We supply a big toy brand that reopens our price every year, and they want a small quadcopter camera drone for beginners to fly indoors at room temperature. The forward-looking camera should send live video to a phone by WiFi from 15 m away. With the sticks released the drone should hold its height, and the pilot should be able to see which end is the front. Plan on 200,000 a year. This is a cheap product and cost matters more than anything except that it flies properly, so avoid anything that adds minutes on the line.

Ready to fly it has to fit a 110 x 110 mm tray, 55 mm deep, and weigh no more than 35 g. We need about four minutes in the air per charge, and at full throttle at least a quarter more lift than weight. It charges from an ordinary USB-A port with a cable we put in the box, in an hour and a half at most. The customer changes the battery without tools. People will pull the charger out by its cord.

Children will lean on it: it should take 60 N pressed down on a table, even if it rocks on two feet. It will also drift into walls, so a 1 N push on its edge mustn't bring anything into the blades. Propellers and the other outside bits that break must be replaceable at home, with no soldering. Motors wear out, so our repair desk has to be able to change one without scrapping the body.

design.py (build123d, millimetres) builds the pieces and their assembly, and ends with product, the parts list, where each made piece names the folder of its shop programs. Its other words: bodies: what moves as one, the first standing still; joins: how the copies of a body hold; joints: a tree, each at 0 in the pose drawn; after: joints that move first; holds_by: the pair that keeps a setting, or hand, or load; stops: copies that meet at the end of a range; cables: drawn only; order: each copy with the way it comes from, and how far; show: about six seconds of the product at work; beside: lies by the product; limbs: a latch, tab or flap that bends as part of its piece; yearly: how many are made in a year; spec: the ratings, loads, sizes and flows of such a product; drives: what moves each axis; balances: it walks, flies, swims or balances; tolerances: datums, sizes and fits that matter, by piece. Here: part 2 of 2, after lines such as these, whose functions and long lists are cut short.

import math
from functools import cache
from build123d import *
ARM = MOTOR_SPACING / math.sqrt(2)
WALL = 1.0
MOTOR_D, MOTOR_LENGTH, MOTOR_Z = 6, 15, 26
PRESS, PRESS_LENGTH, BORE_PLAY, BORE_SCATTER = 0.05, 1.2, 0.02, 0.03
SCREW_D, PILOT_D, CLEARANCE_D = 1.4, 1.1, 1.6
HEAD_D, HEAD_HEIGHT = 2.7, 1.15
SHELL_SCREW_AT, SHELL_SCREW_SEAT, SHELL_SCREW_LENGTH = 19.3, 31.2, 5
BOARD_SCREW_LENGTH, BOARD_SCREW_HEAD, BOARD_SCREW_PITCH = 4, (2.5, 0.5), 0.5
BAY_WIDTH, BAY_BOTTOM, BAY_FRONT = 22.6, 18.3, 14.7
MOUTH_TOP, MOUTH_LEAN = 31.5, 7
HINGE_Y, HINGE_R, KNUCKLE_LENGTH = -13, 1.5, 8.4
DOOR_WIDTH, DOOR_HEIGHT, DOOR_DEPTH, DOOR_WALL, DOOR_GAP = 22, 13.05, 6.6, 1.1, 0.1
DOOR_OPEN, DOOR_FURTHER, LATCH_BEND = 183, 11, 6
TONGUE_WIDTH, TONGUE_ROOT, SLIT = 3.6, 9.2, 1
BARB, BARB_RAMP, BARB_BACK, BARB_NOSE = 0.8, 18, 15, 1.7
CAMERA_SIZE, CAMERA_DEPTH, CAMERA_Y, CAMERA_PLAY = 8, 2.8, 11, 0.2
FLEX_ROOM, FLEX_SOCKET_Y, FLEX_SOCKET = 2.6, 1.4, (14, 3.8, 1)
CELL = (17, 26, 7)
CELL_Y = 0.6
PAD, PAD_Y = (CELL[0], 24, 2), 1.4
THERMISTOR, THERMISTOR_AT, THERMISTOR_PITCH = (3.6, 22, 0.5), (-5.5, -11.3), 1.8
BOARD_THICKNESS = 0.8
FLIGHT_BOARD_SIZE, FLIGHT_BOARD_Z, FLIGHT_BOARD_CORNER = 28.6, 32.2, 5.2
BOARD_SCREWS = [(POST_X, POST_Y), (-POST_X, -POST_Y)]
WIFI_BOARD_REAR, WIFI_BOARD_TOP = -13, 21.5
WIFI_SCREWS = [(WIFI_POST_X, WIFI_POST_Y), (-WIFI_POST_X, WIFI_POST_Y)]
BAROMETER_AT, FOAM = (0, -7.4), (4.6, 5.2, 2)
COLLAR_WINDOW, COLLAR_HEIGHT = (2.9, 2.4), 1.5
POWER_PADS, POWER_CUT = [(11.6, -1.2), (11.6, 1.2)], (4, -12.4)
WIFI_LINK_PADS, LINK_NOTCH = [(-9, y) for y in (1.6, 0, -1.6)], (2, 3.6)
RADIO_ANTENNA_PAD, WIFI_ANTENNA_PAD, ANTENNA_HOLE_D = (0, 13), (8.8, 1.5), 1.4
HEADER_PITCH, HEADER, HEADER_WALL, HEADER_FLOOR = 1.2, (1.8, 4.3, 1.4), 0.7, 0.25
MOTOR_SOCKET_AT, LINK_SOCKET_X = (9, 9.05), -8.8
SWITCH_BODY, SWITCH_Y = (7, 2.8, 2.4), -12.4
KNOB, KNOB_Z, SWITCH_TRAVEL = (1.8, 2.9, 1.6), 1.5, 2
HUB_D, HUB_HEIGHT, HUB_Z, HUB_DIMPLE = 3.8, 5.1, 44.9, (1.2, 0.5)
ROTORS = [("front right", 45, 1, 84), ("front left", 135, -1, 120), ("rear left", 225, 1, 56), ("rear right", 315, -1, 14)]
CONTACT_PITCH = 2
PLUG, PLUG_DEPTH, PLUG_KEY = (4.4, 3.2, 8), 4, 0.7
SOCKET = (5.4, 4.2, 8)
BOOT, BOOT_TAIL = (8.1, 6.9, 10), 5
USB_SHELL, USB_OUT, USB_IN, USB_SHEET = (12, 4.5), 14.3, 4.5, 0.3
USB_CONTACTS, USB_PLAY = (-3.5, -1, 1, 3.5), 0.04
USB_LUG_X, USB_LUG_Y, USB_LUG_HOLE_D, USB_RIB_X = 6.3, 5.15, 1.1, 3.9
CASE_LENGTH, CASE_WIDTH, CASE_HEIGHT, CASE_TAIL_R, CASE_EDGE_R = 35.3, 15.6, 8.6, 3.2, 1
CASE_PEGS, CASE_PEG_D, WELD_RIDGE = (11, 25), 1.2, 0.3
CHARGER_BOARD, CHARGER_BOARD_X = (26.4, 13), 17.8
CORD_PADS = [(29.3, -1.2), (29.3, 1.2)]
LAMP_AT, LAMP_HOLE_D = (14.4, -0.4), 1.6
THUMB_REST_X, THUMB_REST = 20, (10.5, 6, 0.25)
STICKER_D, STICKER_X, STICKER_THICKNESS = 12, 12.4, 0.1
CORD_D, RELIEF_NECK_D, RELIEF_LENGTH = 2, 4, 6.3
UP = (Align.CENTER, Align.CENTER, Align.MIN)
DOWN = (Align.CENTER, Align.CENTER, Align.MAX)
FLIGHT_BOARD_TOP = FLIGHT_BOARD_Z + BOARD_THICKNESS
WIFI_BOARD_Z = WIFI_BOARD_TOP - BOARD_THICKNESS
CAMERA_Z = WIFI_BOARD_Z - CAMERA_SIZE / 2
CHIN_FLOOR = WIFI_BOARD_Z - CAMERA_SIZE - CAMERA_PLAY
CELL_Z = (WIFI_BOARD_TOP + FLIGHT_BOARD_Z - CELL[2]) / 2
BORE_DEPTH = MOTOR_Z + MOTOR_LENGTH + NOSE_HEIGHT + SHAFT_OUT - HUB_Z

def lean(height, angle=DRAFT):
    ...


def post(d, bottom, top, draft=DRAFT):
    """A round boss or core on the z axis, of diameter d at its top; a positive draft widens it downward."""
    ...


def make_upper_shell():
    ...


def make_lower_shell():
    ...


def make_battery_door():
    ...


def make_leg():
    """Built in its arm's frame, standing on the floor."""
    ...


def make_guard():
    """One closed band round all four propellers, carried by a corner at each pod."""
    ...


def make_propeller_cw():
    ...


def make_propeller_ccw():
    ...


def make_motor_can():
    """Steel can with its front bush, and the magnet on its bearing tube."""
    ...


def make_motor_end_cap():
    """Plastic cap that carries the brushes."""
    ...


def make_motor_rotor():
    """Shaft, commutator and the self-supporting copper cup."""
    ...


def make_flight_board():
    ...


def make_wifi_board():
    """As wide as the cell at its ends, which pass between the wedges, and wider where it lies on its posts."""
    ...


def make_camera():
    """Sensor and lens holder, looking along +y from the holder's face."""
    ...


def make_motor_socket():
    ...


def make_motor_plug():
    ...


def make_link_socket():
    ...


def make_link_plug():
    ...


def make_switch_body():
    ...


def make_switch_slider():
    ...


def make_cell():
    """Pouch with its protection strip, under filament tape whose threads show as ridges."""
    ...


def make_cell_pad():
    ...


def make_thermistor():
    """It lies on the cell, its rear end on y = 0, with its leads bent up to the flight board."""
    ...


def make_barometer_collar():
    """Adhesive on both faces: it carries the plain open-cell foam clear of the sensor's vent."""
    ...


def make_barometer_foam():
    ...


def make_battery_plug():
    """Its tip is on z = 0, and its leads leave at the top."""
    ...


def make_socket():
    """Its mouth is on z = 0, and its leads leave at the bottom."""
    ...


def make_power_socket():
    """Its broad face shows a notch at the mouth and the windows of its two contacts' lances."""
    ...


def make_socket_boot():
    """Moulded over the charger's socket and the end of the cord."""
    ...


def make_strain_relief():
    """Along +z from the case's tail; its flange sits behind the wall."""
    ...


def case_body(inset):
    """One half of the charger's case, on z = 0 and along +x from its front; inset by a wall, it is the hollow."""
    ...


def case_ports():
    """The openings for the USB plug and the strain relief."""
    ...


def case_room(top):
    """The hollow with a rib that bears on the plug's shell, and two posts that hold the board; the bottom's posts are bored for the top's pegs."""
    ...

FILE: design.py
@cache
def case_pegs():
    with BuildPart() as part:
        with Locations(*((x, 0, BOARD_THICKNESS) for x in CASE_PEGS)):
            Cylinder(CASE_PEG_D / 2, BOARD_THICKNESS + 2.7, align=DOWN)
        chamfer(part.edges().group_by(Axis.Z)[0], 0.3)
    return part.part


@cache
def thumb_rest():
    """A shallow scoop that deepens toward the case's tail."""
    length, width, depth = THUMB_REST
    with BuildPart() as part:
        with BuildSketch(Plane(origin=(THUMB_REST_X, 0, CASE_HEIGHT / 2)).rotated((0, math.degrees(depth / length), 0))):
            Ellipse(length, width)
        extrude(amount=1)
    return part.part


def make_charger_top():
    with BuildPart() as part:
        add(case_body(0))
        add(thumb_rest(), mode=Mode.SUBTRACT)
        add(case_ports(), mode=Mode.SUBTRACT)
        add(case_room(True), mode=Mode.SUBTRACT)
        add(case_pegs())
        with BuildSketch(Plane.YZ.offset(CASE_LENGTH / 2)):  # energy directors, which melt into the other rim
            with GridLocations(CASE_WIDTH - WALL, 1, 2, 1):
                Polygon((-WELD_RIDGE, 0), (0, -WELD_RIDGE), (WELD_RIDGE, 0), align=None)
        extrude(amount=CASE_LENGTH / 2 - 2 * WALL, both=True)
    return part.part


def make_charger_bottom():
    with BuildPart() as part:
        add(case_body(0))
        add(case_ports(), mode=Mode.SUBTRACT)
        add(case_room(False), mode=Mode.SUBTRACT)
        with Locations(LAMP_AT):
            add(post(LAMP_HOLE_D, CASE_HEIGHT / 2 - 2 * WALL, CASE_HEIGHT / 2 + 0.1, -3), mode=Mode.SUBTRACT)
    return part.part


def charger_board_sketch():
    with BuildSketch() as sketch:
        with Locations((CHARGER_BOARD_X, 0)):
            RectangleRounded(*CHARGER_BOARD, 1)
        with Locations(*((x, 0) for x in CASE_PEGS)):
            Circle(CASE_PEG_D / 2 + 0.1, mode=Mode.SUBTRACT)
        with Locations((USB_LUG_X, USB_LUG_Y), (USB_LUG_X, -USB_LUG_Y)):
            Circle(USB_LUG_HOLE_D / 2, mode=Mode.SUBTRACT)
    return sketch.sketch


def make_charger_board():
    with BuildPart() as part:
        extrude(charger_board_sketch(), amount=BOARD_THICKNESS)
    return part.part


def make_usb_shell():
    width, height = USB_SHELL
    with BuildPart() as part:
        with BuildSketch(Plane.YZ.offset(-USB_OUT)):
            RectangleRounded(width, height, 0.55)
            RectangleRounded(width - 2 * USB_SHEET, height - 2 * USB_SHEET, 0.25, mode=Mode.SUBTRACT)
        extrude(amount=USB_OUT + USB_IN)
        with Locations((-USB_OUT + 6.16, 0, 0)):
            with GridLocations(1, 6, 1, 2):
                Box(2, 2.5, height, mode=Mode.SUBTRACT)
        with Locations((-3.7, 0, 0)):
            Cylinder(0.55, width, rotation=(90, 0, 0), mode=Mode.SUBTRACT)
        # Two lugs lie on the board and are soldered through it
        with Locations(*((USB_IN, side * USB_LUG_Y, -BOARD_THICKNESS / 2) for side in (1, -1))):
            Box(USB_LUG_X - USB_IN + USB_SHEET / 2, width - 2 * USB_LUG_Y, USB_SHEET, align=(Align.MIN, Align.CENTER, Align.MAX))
            with Locations((USB_LUG_X - USB_IN, 0, 0)):
                Box(USB_SHEET, USB_LUG_HOLE_D - 0.3, BOARD_THICKNESS + 0.6, align=UP)
    return part.part


def make_usb_insert():
    """The plug's insulator, with four contacts whose tails lie on the board."""
    width, height = (size - 2 * USB_SHEET for size in USB_SHELL)
    with BuildPart() as part:
        with BuildSketch(Plane.YZ.offset(-USB_OUT + 0.1)):
            RectangleRounded(width, height, 0.25)
        extrude(amount=USB_OUT + USB_IN - 0.1)
        with Locations((-USB_OUT, 0, 0)):
            Box(8.65, width, height, align=(Align.MIN, Align.CENTER, Align.MIN), mode=Mode.SUBTRACT)
        with Locations(*((USB_IN, y, -BOARD_THICKNESS / 2) for y in USB_CONTACTS)):
            Box(2.6, 1, 0.25, align=(Align.MIN, Align.CENTER, Align.MAX))
    return part.part


def make_sticker():
    with BuildPart() as part:
        Cylinder(STICKER_D / 2, STICKER_THICKNESS, align=UP)
    return part.part


def screw(length, head_d, head_height):
    """Pan head, cross recess, thread forming."""
    with BuildPart() as part:
        with BuildSketch(Plane.XZ):
            Polygon((0, -length), (0.15, -length), (SCREW_D / 2, 1.1 - length), (SCREW_D / 2, 0), (head_d / 2, 0), (head_d / 2, 0.55 * head_height),
                    (head_d / 2 - 0.4, head_height), (0, head_height), align=None)
        revolve(axis=Axis.Z)
        with Locations((0, 0, head_height)):
            with PolarLocations(0, 2, 0, 180):
                Box(1.4, 0.35, min(0.6, head_height - 0.1), align=DOWN, mode=Mode.SUBTRACT)
    return part.part


def make_shell_screw():
    return screw(SHELL_SCREW_LENGTH, HEAD_D, HEAD_HEIGHT)


def make_board_screw():
    return screw(BOARD_SCREW_LENGTH, *BOARD_SCREW_HEAD)


def on_arm(angle, along=0, z=0):
    return Rot(0, 0, angle) * Pos(along, 0, z)


def point(place, *local):
    return [round(v, 3) for v in (place * Pos(*local)).position]


ARM_ANGLES = [arm for _, arm, _, _ in ROTORS]
MOTOR_PLACES = [on_arm(arm, ARM, MOTOR_Z) for arm in ARM_ANGLES]
PROPELLER_PLACES = [on_arm(arm, ARM, HUB_Z) * Rot(0, 0, blades - arm) for _, arm, _, blades in ROTORS]
HINGE = Pos(0, HINGE_Y, BAY_BOTTOM)
DOOR_PLACE = HINGE * Rot(MOUTH_LEAN + DOOR_OPEN, 0, 0)
SWITCH_PLACE = Pos(0, SWITCH_Y, FLIGHT_BOARD_TOP)
WIFI_BOARD_PLACE = Pos(0, 0, WIFI_BOARD_TOP) * Rot(0, 180, 0)
CAMERA_PLACE = Pos(0, CAMERA_Y, CAMERA_Z)
CORNERS = [(1, 1), (-1, 1), (-1, -1), (1, -1)]
MOTOR_SOCKET_PLACES = [Pos(x * MOTOR_SOCKET_AT[0], y * MOTOR_SOCKET_AT[1], FLIGHT_BOARD_TOP) * Rot(0, 0, 90 + 90 * y) for x, y in CORNERS]
LINK_SOCKET_PLACE = Pos(LINK_SOCKET_X, 0, FLIGHT_BOARD_TOP) * Rot(0, 0, -90)
POWER_SOCKET_PLACE = Location(Plane(origin=(-0.8, -32.5, 21.9), x_dir=(0.84, -0.45, -0.21), z_dir=(-0.45, -0.5, -0.74)))
CHARGE_SOCKET_PLACE = Location(Plane(origin=(-4.2, -32.5, 13.4), x_dir=(-0.83, -0.28, -0.5), z_dir=(-0.53, 0.6, 0.59)))
PLUG_PLACE = CHARGE_SOCKET_PLACE * Pos(0, 0, -PLUG_DEPTH)
CHARGER_PLACE = Pos(-40.2, -77.7, 6.4) * Rot(0, 0, -36) * Rot(-20, 0, 0)
RELIEF_PLACE = CHARGER_PLACE * Pos(CASE_LENGTH + 0.05, 0, 0) * Rot(0, 90, 0) * Rot(0, 0, 90)

if __name__ == "__main__":
    leg, can, end_cap, rotor = make_leg(), make_motor_can(), make_motor_end_cap(), make_motor_rotor()
    clockwise, anticlockwise, pad = make_propeller_cw(), make_propeller_ccw(), make_cell_pad()
    shell_screw, board_screw, motor_socket, motor_plug = make_shell_screw(), make_board_screw(), make_motor_socket(), make_motor_plug()
    assembly = Compound(children=[
        Location() * make_lower_shell(),  # Lower shell-1
        Location() * make_upper_shell(),  # Upper shell-1
        DOOR_PLACE * make_battery_door(),  # Battery door-1
        *[on_arm(arm) * leg for arm in ARM_ANGLES],  # Leg
        Location() * make_guard(),  # Propeller guard-1
        *[place * can for place in MOTOR_PLACES],  # Motor can
        *[place * end_cap for place in MOTOR_PLACES],  # Motor end cap
        *[place * rotor for place in MOTOR_PLACES],  # Motor rotor
        PROPELLER_PLACES[0] * anticlockwise,  # White propeller CCW-1
        PROPELLER_PLACES[1] * clockwise,  # White propeller CW-1
        PROPELLER_PLACES[2] * anticlockwise,  # Black propeller CCW-1
        PROPELLER_PLACES[3] * clockwise,  # Black propeller CW-1
        *[on_arm(arm, SHELL_SCREW_AT, SHELL_SCREW_SEAT) * Rot(180, 0, 0) * shell_screw for arm in ARM_ANGLES],  # Shell screw
        Pos(0, 0, FLIGHT_BOARD_Z) * make_flight_board(),  # Flight board-1
        *[Pos(x, y, FLIGHT_BOARD_TOP) * board_screw for x, y in BOARD_SCREWS],  # Board screw
        *[place * motor_socket for place in MOTOR_SOCKET_PLACES],  # Motor socket
        *[place * motor_plug for place in MOTOR_SOCKET_PLACES],  # Motor plug
        LINK_SOCKET_PLACE * make_link_socket(),  # Link socket-1
        LINK_SOCKET_PLACE * make_link_plug(),  # Link plug-1
        SWITCH_PLACE * make_switch_body(),  # Switch body-1
        SWITCH_PLACE * Pos(SWITCH_TRAVEL / 2, 0, 0) * make_switch_slider(),  # Switch slider-1
        Pos(*BAROMETER_AT, FLIGHT_BOARD_TOP) * make_barometer_collar(),  # Barometer collar-1
        Pos(*BAROMETER_AT, FLIGHT_BOARD_TOP + COLLAR_HEIGHT) * make_barometer_foam(),  # Barometer foam-1
        WIFI_BOARD_PLACE * make_wifi_board(),  # WiFi board-1
        CAMERA_PLACE * make_camera(),  # Camera-1
        *[Pos(x, y, WIFI_BOARD_TOP) * board_screw for x, y in WIFI_SCREWS],  # Board screw
        *[Pos(0, PAD_Y, z) * pad for z in (WIFI_BOARD_TOP, FLIGHT_BOARD_Z - PAD[2])],  # Cell pad
        Pos(*THERMISTOR_AT, CELL_Z + CELL[2]) * make_thermistor(),  # Thermistor-1
        Pos(0, CELL_Y, CELL_Z) * make_cell(),  # Battery-1
        PLUG_PLACE * make_battery_plug(),  # Battery plug-1
        POWER_SOCKET_PLACE * make_power_socket(),  # Power socket-1
        CHARGE_SOCKET_PLACE * make_socket(),  # Charge socket-1
        CHARGE_SOCKET_PLACE * make_socket_boot(),  # Socket boot-1
        CHARGER_PLACE * Rot(180, 0, 0) * make_charger_bottom(),  # Charger bottom-1
        CHARGER_PLACE * make_charger_top(),  # Charger top-1
        CHARGER_PLACE * Rot(180, 0, 0) * Pos(0, 0, -BOARD_THICKNESS / 2) * make_charger_board(),  # Charger board-1
        CHARGER_PLACE * make_usb_shell(),  # USB plug shell-1
        CHARGER_PLACE * make_usb_insert(),  # USB plug insert-1
        RELIEF_PLACE * make_strain_relief(),  # Strain relief-1
        CHARGER_PLACE * Pos(STICKER_X, 0, CASE_HEIGHT / 2) * make_sticker(),  # Inspection sticker-1
    ])


def wire(d, colour, course):
    return {"d": d, "finish": f"{colour} plastic", "through": [["frame", [round(v, 3) for v in p], [round(v, 3) for v in way]] for p, way in course]}


def lead(d, colour, points):
    """A wire through points, each passed in the direction from the one before to the one after."""
    points = [Vector(*p) for p in points]
    return wire(d, colour, [(p, (points[min(k + 1, len(points) - 1)] - points[max(k - 1, 0)]).normalized()) for k, p in enumerate(points)])


def laid(d, colour, corners, radius=None):
    """A wire in straight runs, bent at each corner on a radius of three diameters."""
    corners = [Vector(*p) for p in corners]
    ways = [(b - a).normalized() for a, b in zip(corners, corners[1:])]
    course = [(corners[0], ways[0])]
    for corner, before, after in zip(corners[1:], ways, ways[1:]):
        back = lean(radius or 3 * d, before.get_angle(after) / 2)
        course += [(corner - before * back, before), (corner + after * back, after)]
    return wire(d, colour, [*course, (corners[-1], ways[-1])])


def header_contact(place, across, outward=0):
    """Where a lead leaves a board plug."""
    return point(place, across * HEADER_PITCH, -HEADER[1] / 2 - outward, (HEADER[2] + HEADER_FLOOR) / 2)


def motor_lead(k, side, colour):
    """From its plug, past the screw boss, over the leg's socket, down the cup's wire way and under the motor."""
    (x, y), arm, place = CORNERS[k], on_arm(ARM_ANGLES[k]), MOTOR_SOCKET_PLACES[k]
    apart = 0.3 * side
    way = [(SHELL_SCREW_AT + 1, 2.9 * x * y + apart, 33.9), (25, apart, 33.6), (ARM - 4.6, apart, 33), (ARM - 3.7, apart, 25.35), (ARM - 1.7, apart, 25.35)]
    return laid(0.5, colour, [header_contact(place, side / 2), header_contact(place, side / 2, 3.2), *(point(arm, *p) for p in way), point(arm, ARM, apart, MOTOR_Z)])


def link_lead(k, colour):
    """Up the bay's left wall and through the notch in the flight board, to its plug."""
    (x, y), end = WIFI_LINK_PADS[k], header_contact(LINK_SOCKET_PLACE, k - 1)
    out = 0.9 - FLIGHT_BOARD_SIZE / 2
    return laid(0.6, colour, [(x, y, WIFI_BOARD_TOP), (x - 0.6, end[1], 30.1), (out, end[1], 30.1), (out, end[1], end[2]), end])


def power_lead(k, colour, arch, drop):
    """In an arch over the flight board, which spares its solder joint, then down behind the cell to the right of the latch. For a change of cell it swings aside."""
    top, behind = 36.4, POWER_CUT[1] - 0.8
    return laid(1.1, colour, [(*POWER_PADS[k], FLIGHT_BOARD_TOP), (*POWER_PADS[k], top), (*arch, top), (arch[0], behind, top), (drop[0], behind, drop[1]),
                              *into(POWER_SOCKET_PLACE, 1 - 2 * k, -SOCKET[2], -2.5)])


def into(place, contact, z, outward):
    """The last two points of a lead that enters a connector."""
    return [point(place, contact * CONTACT_PITCH / 2, 0, z + outward), point(place, contact * CONTACT_PITCH / 2, 0, z)]


def copies(name):
    return [f"{name}-{k + 1}" for k in range(len(ROTORS))]


PROPELLERS = ["White propeller CCW-1", "White propeller CW-1", "Black propeller CCW-1", "Black propeller CW-1"]
BOARD_SOCKETS, BOARD_PLUGS = [*copies("Motor socket"), "Link socket-1"], [*copies("Motor plug"), "Link plug-1"]
MOTOR = "coreless brushed motor 0615, 6 x 15 mm, 3.7 V 1 A, 19000 rpm/V, in handed pairs"
SWITCH = "slide switch SPDT, side knob, 0.5 A"
USB_PLUG = "USB-A plug, board mount, 5 V 1.5 A"
# The cord, folded three times each way.
CORD = [(2, -104.5, 3.5), (9.5, -108.5, 3), (15.5, -110, 4.5), (21, -107.5, 6), (23, -100.5, 5.5), (21, -92, 3.5), (17, -82, 1.5), (11, -74.5, 1), (3.5, -65.5, 1),
        (-1.5, -59, 1.5), (-4.5, -58, 5), (-4.5, -64.5, 9), (2.5, -72, 8), (16, -82.5, 3.5), (23, -85, 1.5), (31, -94, 1), (36.5, -105, 1), (39, -112.5, 1),
        (37, -117.5, 1.5), (31, -120, 3), (24, -117, 4.5), (20, -107, 3.5), (17.5, -95.5, 5), (16, -83.5, 7), (15, -69.5, 6), (12, -54, 5.5), (8.5, -45, 6),
        (4, -44.2, 5.9), (0.5, -48, 4.5), (0.5, -56.5, 3), (5, -65.5, 3), (16.5, -80, 3), (27.5, -97, 3), (33, -105.5, 3), (35, -113, 1.2), (36, -121, 1),
        (32, -124.5, 1), (27, -121.5, 1), (23.5, -111.5, 1.5), (21, -98, 1.5), (17.5, -91.5, 6), (17, -80, 5), (13.5, -70.5, 5), (10.5, -55.5, 4), (7.5, -47, 4),
        (4, -45.5, 3.5), (3.5, -49.5, 1), (6, -59, 1), (13, -66.5, 1), (18, -76.5, 1.2), (21.5, -85.5, 3.5), (28.5, -96.5, 5), (33, -107.5, 5), (33, -116.5, 5),
        (28, -122, 3.5), (23, -121.5, 1.5), (19.5, -115, 1), (19, -104, 1), (17.5, -94, 2.5), (15, -84, 5.5), (15, -67.5, 3), (11, -57, 2), (7.5, -47.5, 2)]
TIE_PLACE = Pos(16.2, -81, 4.7) * Rot(0, 0, 25)

# Rails
#   Cell, 3.7 V, 2.9 A in a hover and 4.7 A at most (its own 0.2 ohm sets that), cut off by its protection circuit: battery lead, power lead, flight board J1;
#     from there through four 2 A plugs (J2 to J5) to the motors, 1.1 A each at most, each switched by its MOSFET (Q1 to Q4).
#   Switched, 2.7 to 4.2 V, 0.3 A: the slide switch feeds the flight board's regulator (U5) and converter (U6). Off, it drops all gates.
#   3.0 V, 60 mA: controller, radio, inertial sensor, barometer and LEDs, all on the flight board, and the thermistor under it.
#   3.3 V, 0.2 A with bursts of 0.45 A, from the buck-boost converter, which holds it down to 2.4 V at the cell: through the link plug (J6) to the WiFi
#     board's processor and the camera's two regulators. The link's third wire brings the phone's commands.
#   USB, 5 V, 0.2 A: plug, charger board, cord, charge socket; the charge ends at 4.2 V.
FLEX_Z, FLEX_FOLD_Y = WIFI_BOARD_Z - FLEX_SOCKET[2] / 2, CAMERA_Y - CAMERA_DEPTH - 1.7
cables = [
    *(motor_lead(k, side, colour) for k, (_, _, hand, _) in enumerate(ROTORS) for side, colour in zip((-1, 1), ("red", "blue") if hand > 0 else ("white", "black"))),
    lead(1.1, "red", [(-7.6, CELL_Y - CELL[1] / 2 + 0.1, 26), (-9.3, -16.6, 24.6), (-8.9, -22.4, 23.5), (-8.2, -28.6, 17.3), *into(PLUG_PLACE, 1, PLUG[2] - 1.5, 2)]),
    lead(1.1, "black", [(-7.6, CELL_Y - CELL[1] / 2 + 0.1, 27.6), (-7.8, -15.2, 25.9), (-8.7, -21.7, 20.6), (-7.3, -27.1, 18), *into(PLUG_PLACE, -1, PLUG[2] - 1.5, 2)]),
    power_lead(0, "red", (7, -4.8), (4.7, 27.4)),
    power_lead(1, "black", (5.8, -4), (3.2, 26.6)),
    *(link_lead(k, colour) for k, colour in enumerate(("red", "black", "yellow"))),
    # Two quarter-wave antennas, 31 long: the radio's lies under the dome, and the WiFi board's stands free under the belly
    lead(0.6, "grey", [(*RADIO_ANTENNA_PAD, FLIGHT_BOARD_TOP), (-0.8, 12.4, 35.6), (-3.5, 11, 37.4), (-8, 7.5, 38.2), (-10, 0, 38.2), (-9, -7, 38), (-6, -10, 37.8)]),
    laid(0.6, "grey", [(*WIFI_ANTENNA_PAD, WIFI_BOARD_Z), (*WIFI_ANTENNA_PAD, 11.5), (12, 23, 4.5)], 4),
    laid(0.15, "orange", [(0, FLEX_SOCKET_Y, FLEX_Z), (0, FLEX_FOLD_Y, FLEX_Z), (0, FLEX_FOLD_Y, CHIN_FLOOR + 0.6), (0, CAMERA_Y - CAMERA_DEPTH, CHIN_FLOOR + 0.6)], 1.2),
    *(lead(0.8, colour, [point(CHARGER_PLACE, x, -y, BOARD_THICKNESS / 2), point(CHARGER_PLACE, x + 1.3, -0.6 * y, 0.9), point(RELIEF_PLACE, -0.35 * y, 0, -WALL - 1.7)])
      for colour, (x, y) in zip(("red", "black"), CORD_PADS)),
    lead(CORD_D, "black", [point(RELIEF_PLACE, 0, 0, -WALL - 1.7), point(RELIEF_PLACE, 0, 0, RELIEF_LENGTH),
                           point(RELIEF_PLACE, 0, 0, RELIEF_LENGTH + 2), *CORD, *(point(CHARGE_SOCKET_PLACE, 0, 0, -z) for z in (BOOT[2] + BOOT_TAIL + 1.5, BOOT[2] + BOOT_TAIL, SOCKET[2]))]),
    lead(1.4, "black", [*(point(TIE_PLACE * Rot(0, 45 * k, 0), 0, 2 - 0.2 * k, -4) for k in range(22)), (15, -94, 6), (15.5, -104, 5.5)]),
]


def moulded(folder, material, colour):
    return {"folder": folder, "material": material, "finish": f"{colour} plastic"}


def spin(seconds, *turns):
    return {"move": {name: 360 * hand * n for (name, _, hand, _), n in zip(ROTORS, turns)}, "seconds": seconds, "steady": True}


def local(place, *way):
    return [round(v, 4) for v in (place * Pos(*way)).position - place.position]


product = {
    "name": "Mini WiFi camera quadcopter drone with USB charging cable",
    "yearly": 200000,
    "pieces": {
        "Upper shell": moulded("upper_shell", "ABS", "white"),
        "Lower shell": moulded("lower_shell", "ABS", "white"),
        "Battery door": moulded("battery_door", "ABS", "white"),
        "Leg": moulded("leg", "ABS", "white"),
        "Propeller guard": moulded("guard", "ABS", "white"),
        "White propeller CW": moulded("propeller_cw", "PA6", "white"),
        "White propeller CCW": moulded("propeller_ccw", "PA6", "white"),
        "Black propeller CW": moulded("propeller_cw", "PA6", "black"),
        "Black propeller CCW": moulded("propeller_ccw", "PA6", "black"),
        "Motor can": {"bought": MOTOR, "material": "steel", "finish": "nickel", "grams": 1.25},
        "Motor end cap": {"bought": MOTOR, "material": "PA6", "finish": "black plastic", "grams": 0.05},
        "Motor rotor": {"bought": MOTOR, "material": "copper", "finish": "steel", "grams": 0.4},
        "Flight board": {"folder": "flight_board", "material": "FR4", "finish": "green plastic"},
        "WiFi board": {"folder": "wifi_board", "material": "FR4", "finish": "black plastic"},
        "Motor socket": {"bought": "JST ACH socket BM02B, 2 pins, 1.2 mm pitch, 2 A", "material": "PBT-GF30", "finish": "#e4dfd0 plastic", "grams": 0.03},
        "Motor plug": {"bought": "JST ACH plug, 2 pins, 1.2 mm pitch, 2 A, crimped", "material": "PBT-GF30", "finish": "white plastic", "grams": 0.02},
        "Link socket": {"bought": "JST ACH socket BM03B, 3 pins, 1.2 mm pitch, 2 A", "material": "PBT-GF30", "finish": "#e4dfd0 plastic", "grams": 0.04},
        "Link plug": {"bought": "JST ACH plug, 3 pins, 1.2 mm pitch, 2 A, crimped", "material": "PBT-GF30", "finish": "white plastic", "grams": 0.03},
        "Switch body": {"bought": SWITCH, "material": "steel", "finish": "black plastic", "grams": 0.1},
        "Switch slider": {"bought": SWITCH, "material": "PA6", "finish": "black plastic", "grams": 0.02},
        "Barometer collar": {"folder": "barometer_collar", "material": "foam", "finish": "black foam"},
        "Barometer foam": {"folder": "barometer_foam", "material": "foam", "finish": "black foam"},
        "Cell pad": {"folder": "cell_pad", "material": "foam", "finish": "black foam"},
        "Thermistor": {"bought": "film thermistor, NTC 10 kohm, 3.6 x 25 mm with its leads, 0.5 mm thick", "material": "PET", "finish": "#c98a2e plastic", "grams": 0.06},
        "Camera": {"bought": "camera module OV2640 with JPEG encoder, 8 x 8, fixed focus, 2.8 V and 1.2 V, on a 21 mm 24-way flex", "material": "PC", "finish": "black plastic", "grams": 0.4},
        "Battery": {"bought": "LiPo cell 701726, 3.7 V 0.2 Ah 25C, with protection circuit", "material": "laminate pouch", "finish": "#33473c plastic", "grams": 5.4},
        "Battery plug": {"bought": "Molex 51005 plug, 2 pins, 2.0 mm pitch, crimped", "material": "PA6", "finish": "#ece8e0 plastic", "grams": 0.15},
        "Power socket": {"bought": "Molex 51006 socket, 2 pins, 2.0 mm pitch, crimped", "material": "PA6", "finish": "#e4dfd0 plastic", "grams": 0.2},
        "Charge socket": {"bought": "Molex 51006 socket, 2 pins, 2.0 mm pitch, crimped", "material": "PA6", "finish": "black plastic", "grams": 0.2},
        "Shell screw": {"bought": f"TAPPING {SCREW_D}x{SHELL_SCREW_LENGTH}"},
        "Board screw": {"bought": f"precision tapping screw {SCREW_D} x {BOARD_SCREW_LENGTH}, JCIS No. 0 pan head type 2", "material": "steel", "finish": "nickel", "grams": 0.06,
                        "threads": [{"male": True, "d": SCREW_D, "pitch": -BOARD_SCREW_PITCH, "from": [0, 0, 0], "to": [0, 0, -BOARD_SCREW_LENGTH]}]},
        "Charger top": moulded("charger_top", "ABS", "black"),
        "Charger bottom": moulded("charger_bottom", "ABS", "black"),
        "Charger board": {"folder": "charger_board", "material": "FR4", "finish": "green plastic"},
        "USB plug shell": {"bought": USB_PLUG, "material": "steel", "finish": "nickel", "grams": 1.3},
        "USB plug insert": {"bought": USB_PLUG, "material": "PBT-GF30", "finish": "dark grey plastic", "grams": 0.9},
        "Strain relief": moulded("strain_relief", "PVC", "black"),
        "Socket boot": moulded("socket_boot", "PVC", "black"),
        "Inspection sticker": {"folder": "sticker", "material": "PET", "finish": "white plastic"},
    },
    "bodies": {
        "frame": ["Lower shell-1"],
        **{f"{name} rotor": [f"Motor rotor-{k + 1}", PROPELLERS[k]] for k, (name, *_) in enumerate(ROTORS)},
        "door": ["Battery door-1"],
        "slider": ["Switch slider-1"],
    },
    "joins": [
        # Legs, motors and the guard grip by their crush ribs or corners; all pull out for repair.
        *([copy, "Lower shell-1", "press"] for copy in (*copies("Leg"), *copies("Motor can"))),
        ["Propeller guard-1", "Upper shell-1", "press"],
        *([propeller, rotor, "press"] for propeller, rotor in zip(PROPELLERS, copies("Motor rotor"))),
        *([copy, "Flight board-1", "solder"] for copy in ("Switch body-1", *BOARD_SOCKETS)),
        *([plug, socket, "press"] for plug, socket in zip(BOARD_PLUGS, BOARD_SOCKETS)),  # held by their contact springs and detents
        ["Barometer collar-1", "Flight board-1", "glue"],
        ["Barometer foam-1", "Barometer collar-1", "glue"],
        ["Camera-1", "WiFi board-1", "glue"],  # taped on for assembly; then the screwed board shuts it into its pocket
        ["Cell pad-1", "WiFi board-1", "glue"],
        ["Cell pad-2", "Flight board-1", "glue"],
        ["Thermistor-1", "Flight board-1", "solder"],
        ["Battery-1", "Cell pad-1", "rests"],  # between the two pads and the wedges, and behind the door
        ["Battery plug-1", "Charge socket-1", "press"],  # held by its contact springs, and pulled out by hand
        ["Socket boot-1", "Charge socket-1", "overmould"],
        ["USB plug insert-1", "Charger board-1", "solder"],
        ["USB plug shell-1", "Charger board-1", "solder"],
        ["Charger top-1", "Charger bottom-1", "weld"],  # ultrasonic
        ["Inspection sticker-1", "Charger top-1", "glue"],
    ],
    "joints": [
        *({"name": name, "type": "hinge", "on": "frame", "moves": f"{name} rotor", "at": point(on_arm(arm), ARM, 0, HUB_Z), "axis": [0, 0, 1]} for name, arm, _, _ in ROTORS),
        {"name": "door", "type": "hinge", "on": "frame", "moves": "door", "at": point(HINGE, 0, 0, 0), "axis": [1, 0, 0], "range": [-DOOR_OPEN, DOOR_FURTHER],
         "after": {"latch": LATCH_BEND}, "holds_by": ["Lower shell-1", "Battery door-1"]},
        {"name": "switch", "type": "slide", "on": "frame", "moves": "slider", "at": point(SWITCH_PLACE, 0, 0, KNOB_Z), "axis": [-1, 0, 0], "range": [0, SWITCH_TRAVEL],
         "holds_by": ["Switch slider-1", "Switch body-1"]},
    ],
    "limbs": [{"name": "latch", "of": "Battery door-1", "at": point(DOOR_PLACE, 0, DOOR_WALL / 2 - DOOR_DEPTH, TONGUE_ROOT + SLIT / 2), "axis": [-1, 0, 0], "range": [0, LATCH_BEND],
               "box": [[-(TONGUE_WIDTH + SLIT) / 2, -DOOR_DEPTH - 1, TONGUE_ROOT + SLIT / 2], [(TONGUE_WIDTH + SLIT) / 2, BARB_NOSE + 1, DOOR_HEIGHT + BARB + 1]]}],
    "stops": [
        {"joint": "door", "at": -DOOR_OPEN, "between": ["Battery door-1", "Lower shell-1"]},
        {"joint": "door", "at": DOOR_FURTHER, "between": ["Battery door-1", "Lower shell-1"]},
        *({"joint": "switch", "at": at, "between": ["Switch slider-1", "Switch body-1"]} for at in (0, SWITCH_TRAVEL)),
    ],

    # A motor gives 0.5 mN m for each ampere over its 0.15 A of friction: 0.3 at the 0.75 A that it bears in the wash, 0.4 at its full 1 A. "speed" is its limit.
    # A propeller lifts 26 g for each mN m: the 30 g drawn hover on 0.29 mN m at 31,000 rpm, and 0.4 mN m give 36,000 rpm and 1.4 times that lift.
    "drives": [{"joint": name, "by": [f"Motor can-{k + 1}", f"Motor rotor-{k + 1}"], "rated": 0.0003, "peak": 0.0004, "speed": 50000 * 6} for k, (name, *_) in enumerate(ROTORS)],
    "balances": True,
    "tolerances": {copy.removesuffix("-1"): {"features": [{"at": [0, 0, round(BORE_DEPTH - PRESS_LENGTH / 2, 3)], "size": [-BORE_SCATTER, BORE_SCATTER]}]} for copy in PROPELLERS},
    "beside": ["Charger bottom-1"],
    "cables": cables,
    "order": [
        {"put": ["Lower shell-1"]},
        # On the bench, parts up, the camera's flex is pushed into its socket and locked; then the camera is folded over and stuck on.
        {"group": "camera unit", "steps": [
            {"put": ["WiFi board-1"]},
            {"put": ["Camera-1"], "from": [0, 0, -1], "travel": 5}]},
        {"put": ["@camera unit"], "from": [0, 0, 1], "travel": 25},
        {"put": ["Board screw-3", "Board screw-4"], "from": [0, 0, 1], "travel": 18},
        {"put": ["Cell pad-1"], "from": [0, 0, 1], "travel": 18},
        *({"put": [f"Motor can-{k}", f"Motor end cap-{k}", f"Motor rotor-{k}"], "from": [0, 0, 1], "travel": 12} for k in range(1, 5)),
        {"group": "flight controller", "steps": [
            {"put": ["Flight board-1"]},
            {"put": BOARD_SOCKETS, "from": [0, 0, 1], "travel": 5},
            {"put": ["Switch body-1", "Switch slider-1"], "from": [0, 0, 1], "travel": 5},
            {"put": ["Cell pad-2"], "from": [0, 0, -1], "travel": 5},
            {"put": ["Thermistor-1"], "from": [0, 0, -1], "travel": 5},
            {"put": ["Barometer collar-1"], "from": [0, 0, 1], "travel": 5},
            {"put": ["Barometer foam-1"], "from": [0, 0, 1], "travel": 5}]},
        {"put": ["@flight controller"], "from": [0, 0, 1], "travel": 20},
        {"put": ["Board screw-1", "Board screw-2"], "from": [0, 0, 1], "travel": 10},
        # The plugs come crimped to the leads of the motors and the WiFi board, which are held aside while the flight board goes in.
        {"put": BOARD_PLUGS, "from": [0, 0, 1], "travel": 4},
        {"put": ["Upper shell-1"], "from": [0, 0, 1], "travel": 20},
        {"put": copies("Shell screw"), "from": [0, 0, -1], "travel": 22},
        {"put": ["Battery door-1"], "from": [0, 0, -1], "travel": 20},
        {"put": copies("Leg"), "from": [0, 0, -1], "travel": 15},
        {"put": ["Propeller guard-1"], "from": [0, 0, 1], "travel": 18},
        {"put": PROPELLERS, "from": [0, 0, 1], "travel": 8},
        {"put": ["Battery-1"], "from": [0, -1, 0], "travel": 36},
        # The socket is crimped to the flight board's lead, goes in with that board, and is held aside for the cell
        {"put": ["Power socket-1"], "from": [0, -1, 0], "travel": 20},
        {"group": "charger", "steps": [
            {"put": ["Charger bottom-1"]},
            {"group": "charge circuit", "steps": [
                {"put": ["Charger board-1"]},
                {"put": ["USB plug shell-1", "USB plug insert-1"], "from": local(CHARGER_PLACE, 0, 0, -1), "travel": 5}]},
            {"put": ["@charge circuit"], "from": local(CHARGER_PLACE, 0, 0, 1), "travel": 8},
            {"put": ["Strain relief-1"], "from": local(CHARGER_PLACE, 0, 0, 1), "travel": 8},
            {"put": ["Charger top-1"], "from": local(CHARGER_PLACE, 0, 0, 1), "travel": 10},
            {"put": ["Inspection sticker-1"], "from": local(CHARGER_PLACE, 0, 0, 1), "travel": 5}]},
        {"put": ["@charger"], "from": [0, 0, 1], "travel": 20},
        # The plug comes crimped to the cell's lead
        {"put": ["Battery plug-1"], "from": [0, -1, 0], "travel": 20},
        {"group": "cord end", "steps": [{"put": ["Charge socket-1"]}, {"put": ["Socket boot-1"], "from": local(CHARGE_SOCKET_PLACE, 0, 0, -1), "travel": 12}]},
        {"put": ["@cord end"], "from": local(CHARGE_SOCKET_PLACE, 0, 0, -1), "travel": 8},
    ],
    "show": [
        {"move": {"switch": SWITCH_TRAVEL}, "seconds": 0.5},
        {"light": True, "seconds": 0.3},
        spin(0.8, 1, 1, 1, 1), spin(1.2, 5, 5, 5, 5), spin(0.9, 7, 7, 9, 9), spin(0.9, 9, 11, 13, 11), spin(0.9, 13, 13, 17, 13), spin(0.8, 14, 14, 18, 14),
        {"move": {"switch": 0}, "seconds": 0.5},
    ],
    "spec": {"grams": 32, "volts": 3.7, "watts": 8, "run_hours": 0.06, "use": "toy", "rpm": 50000},
}
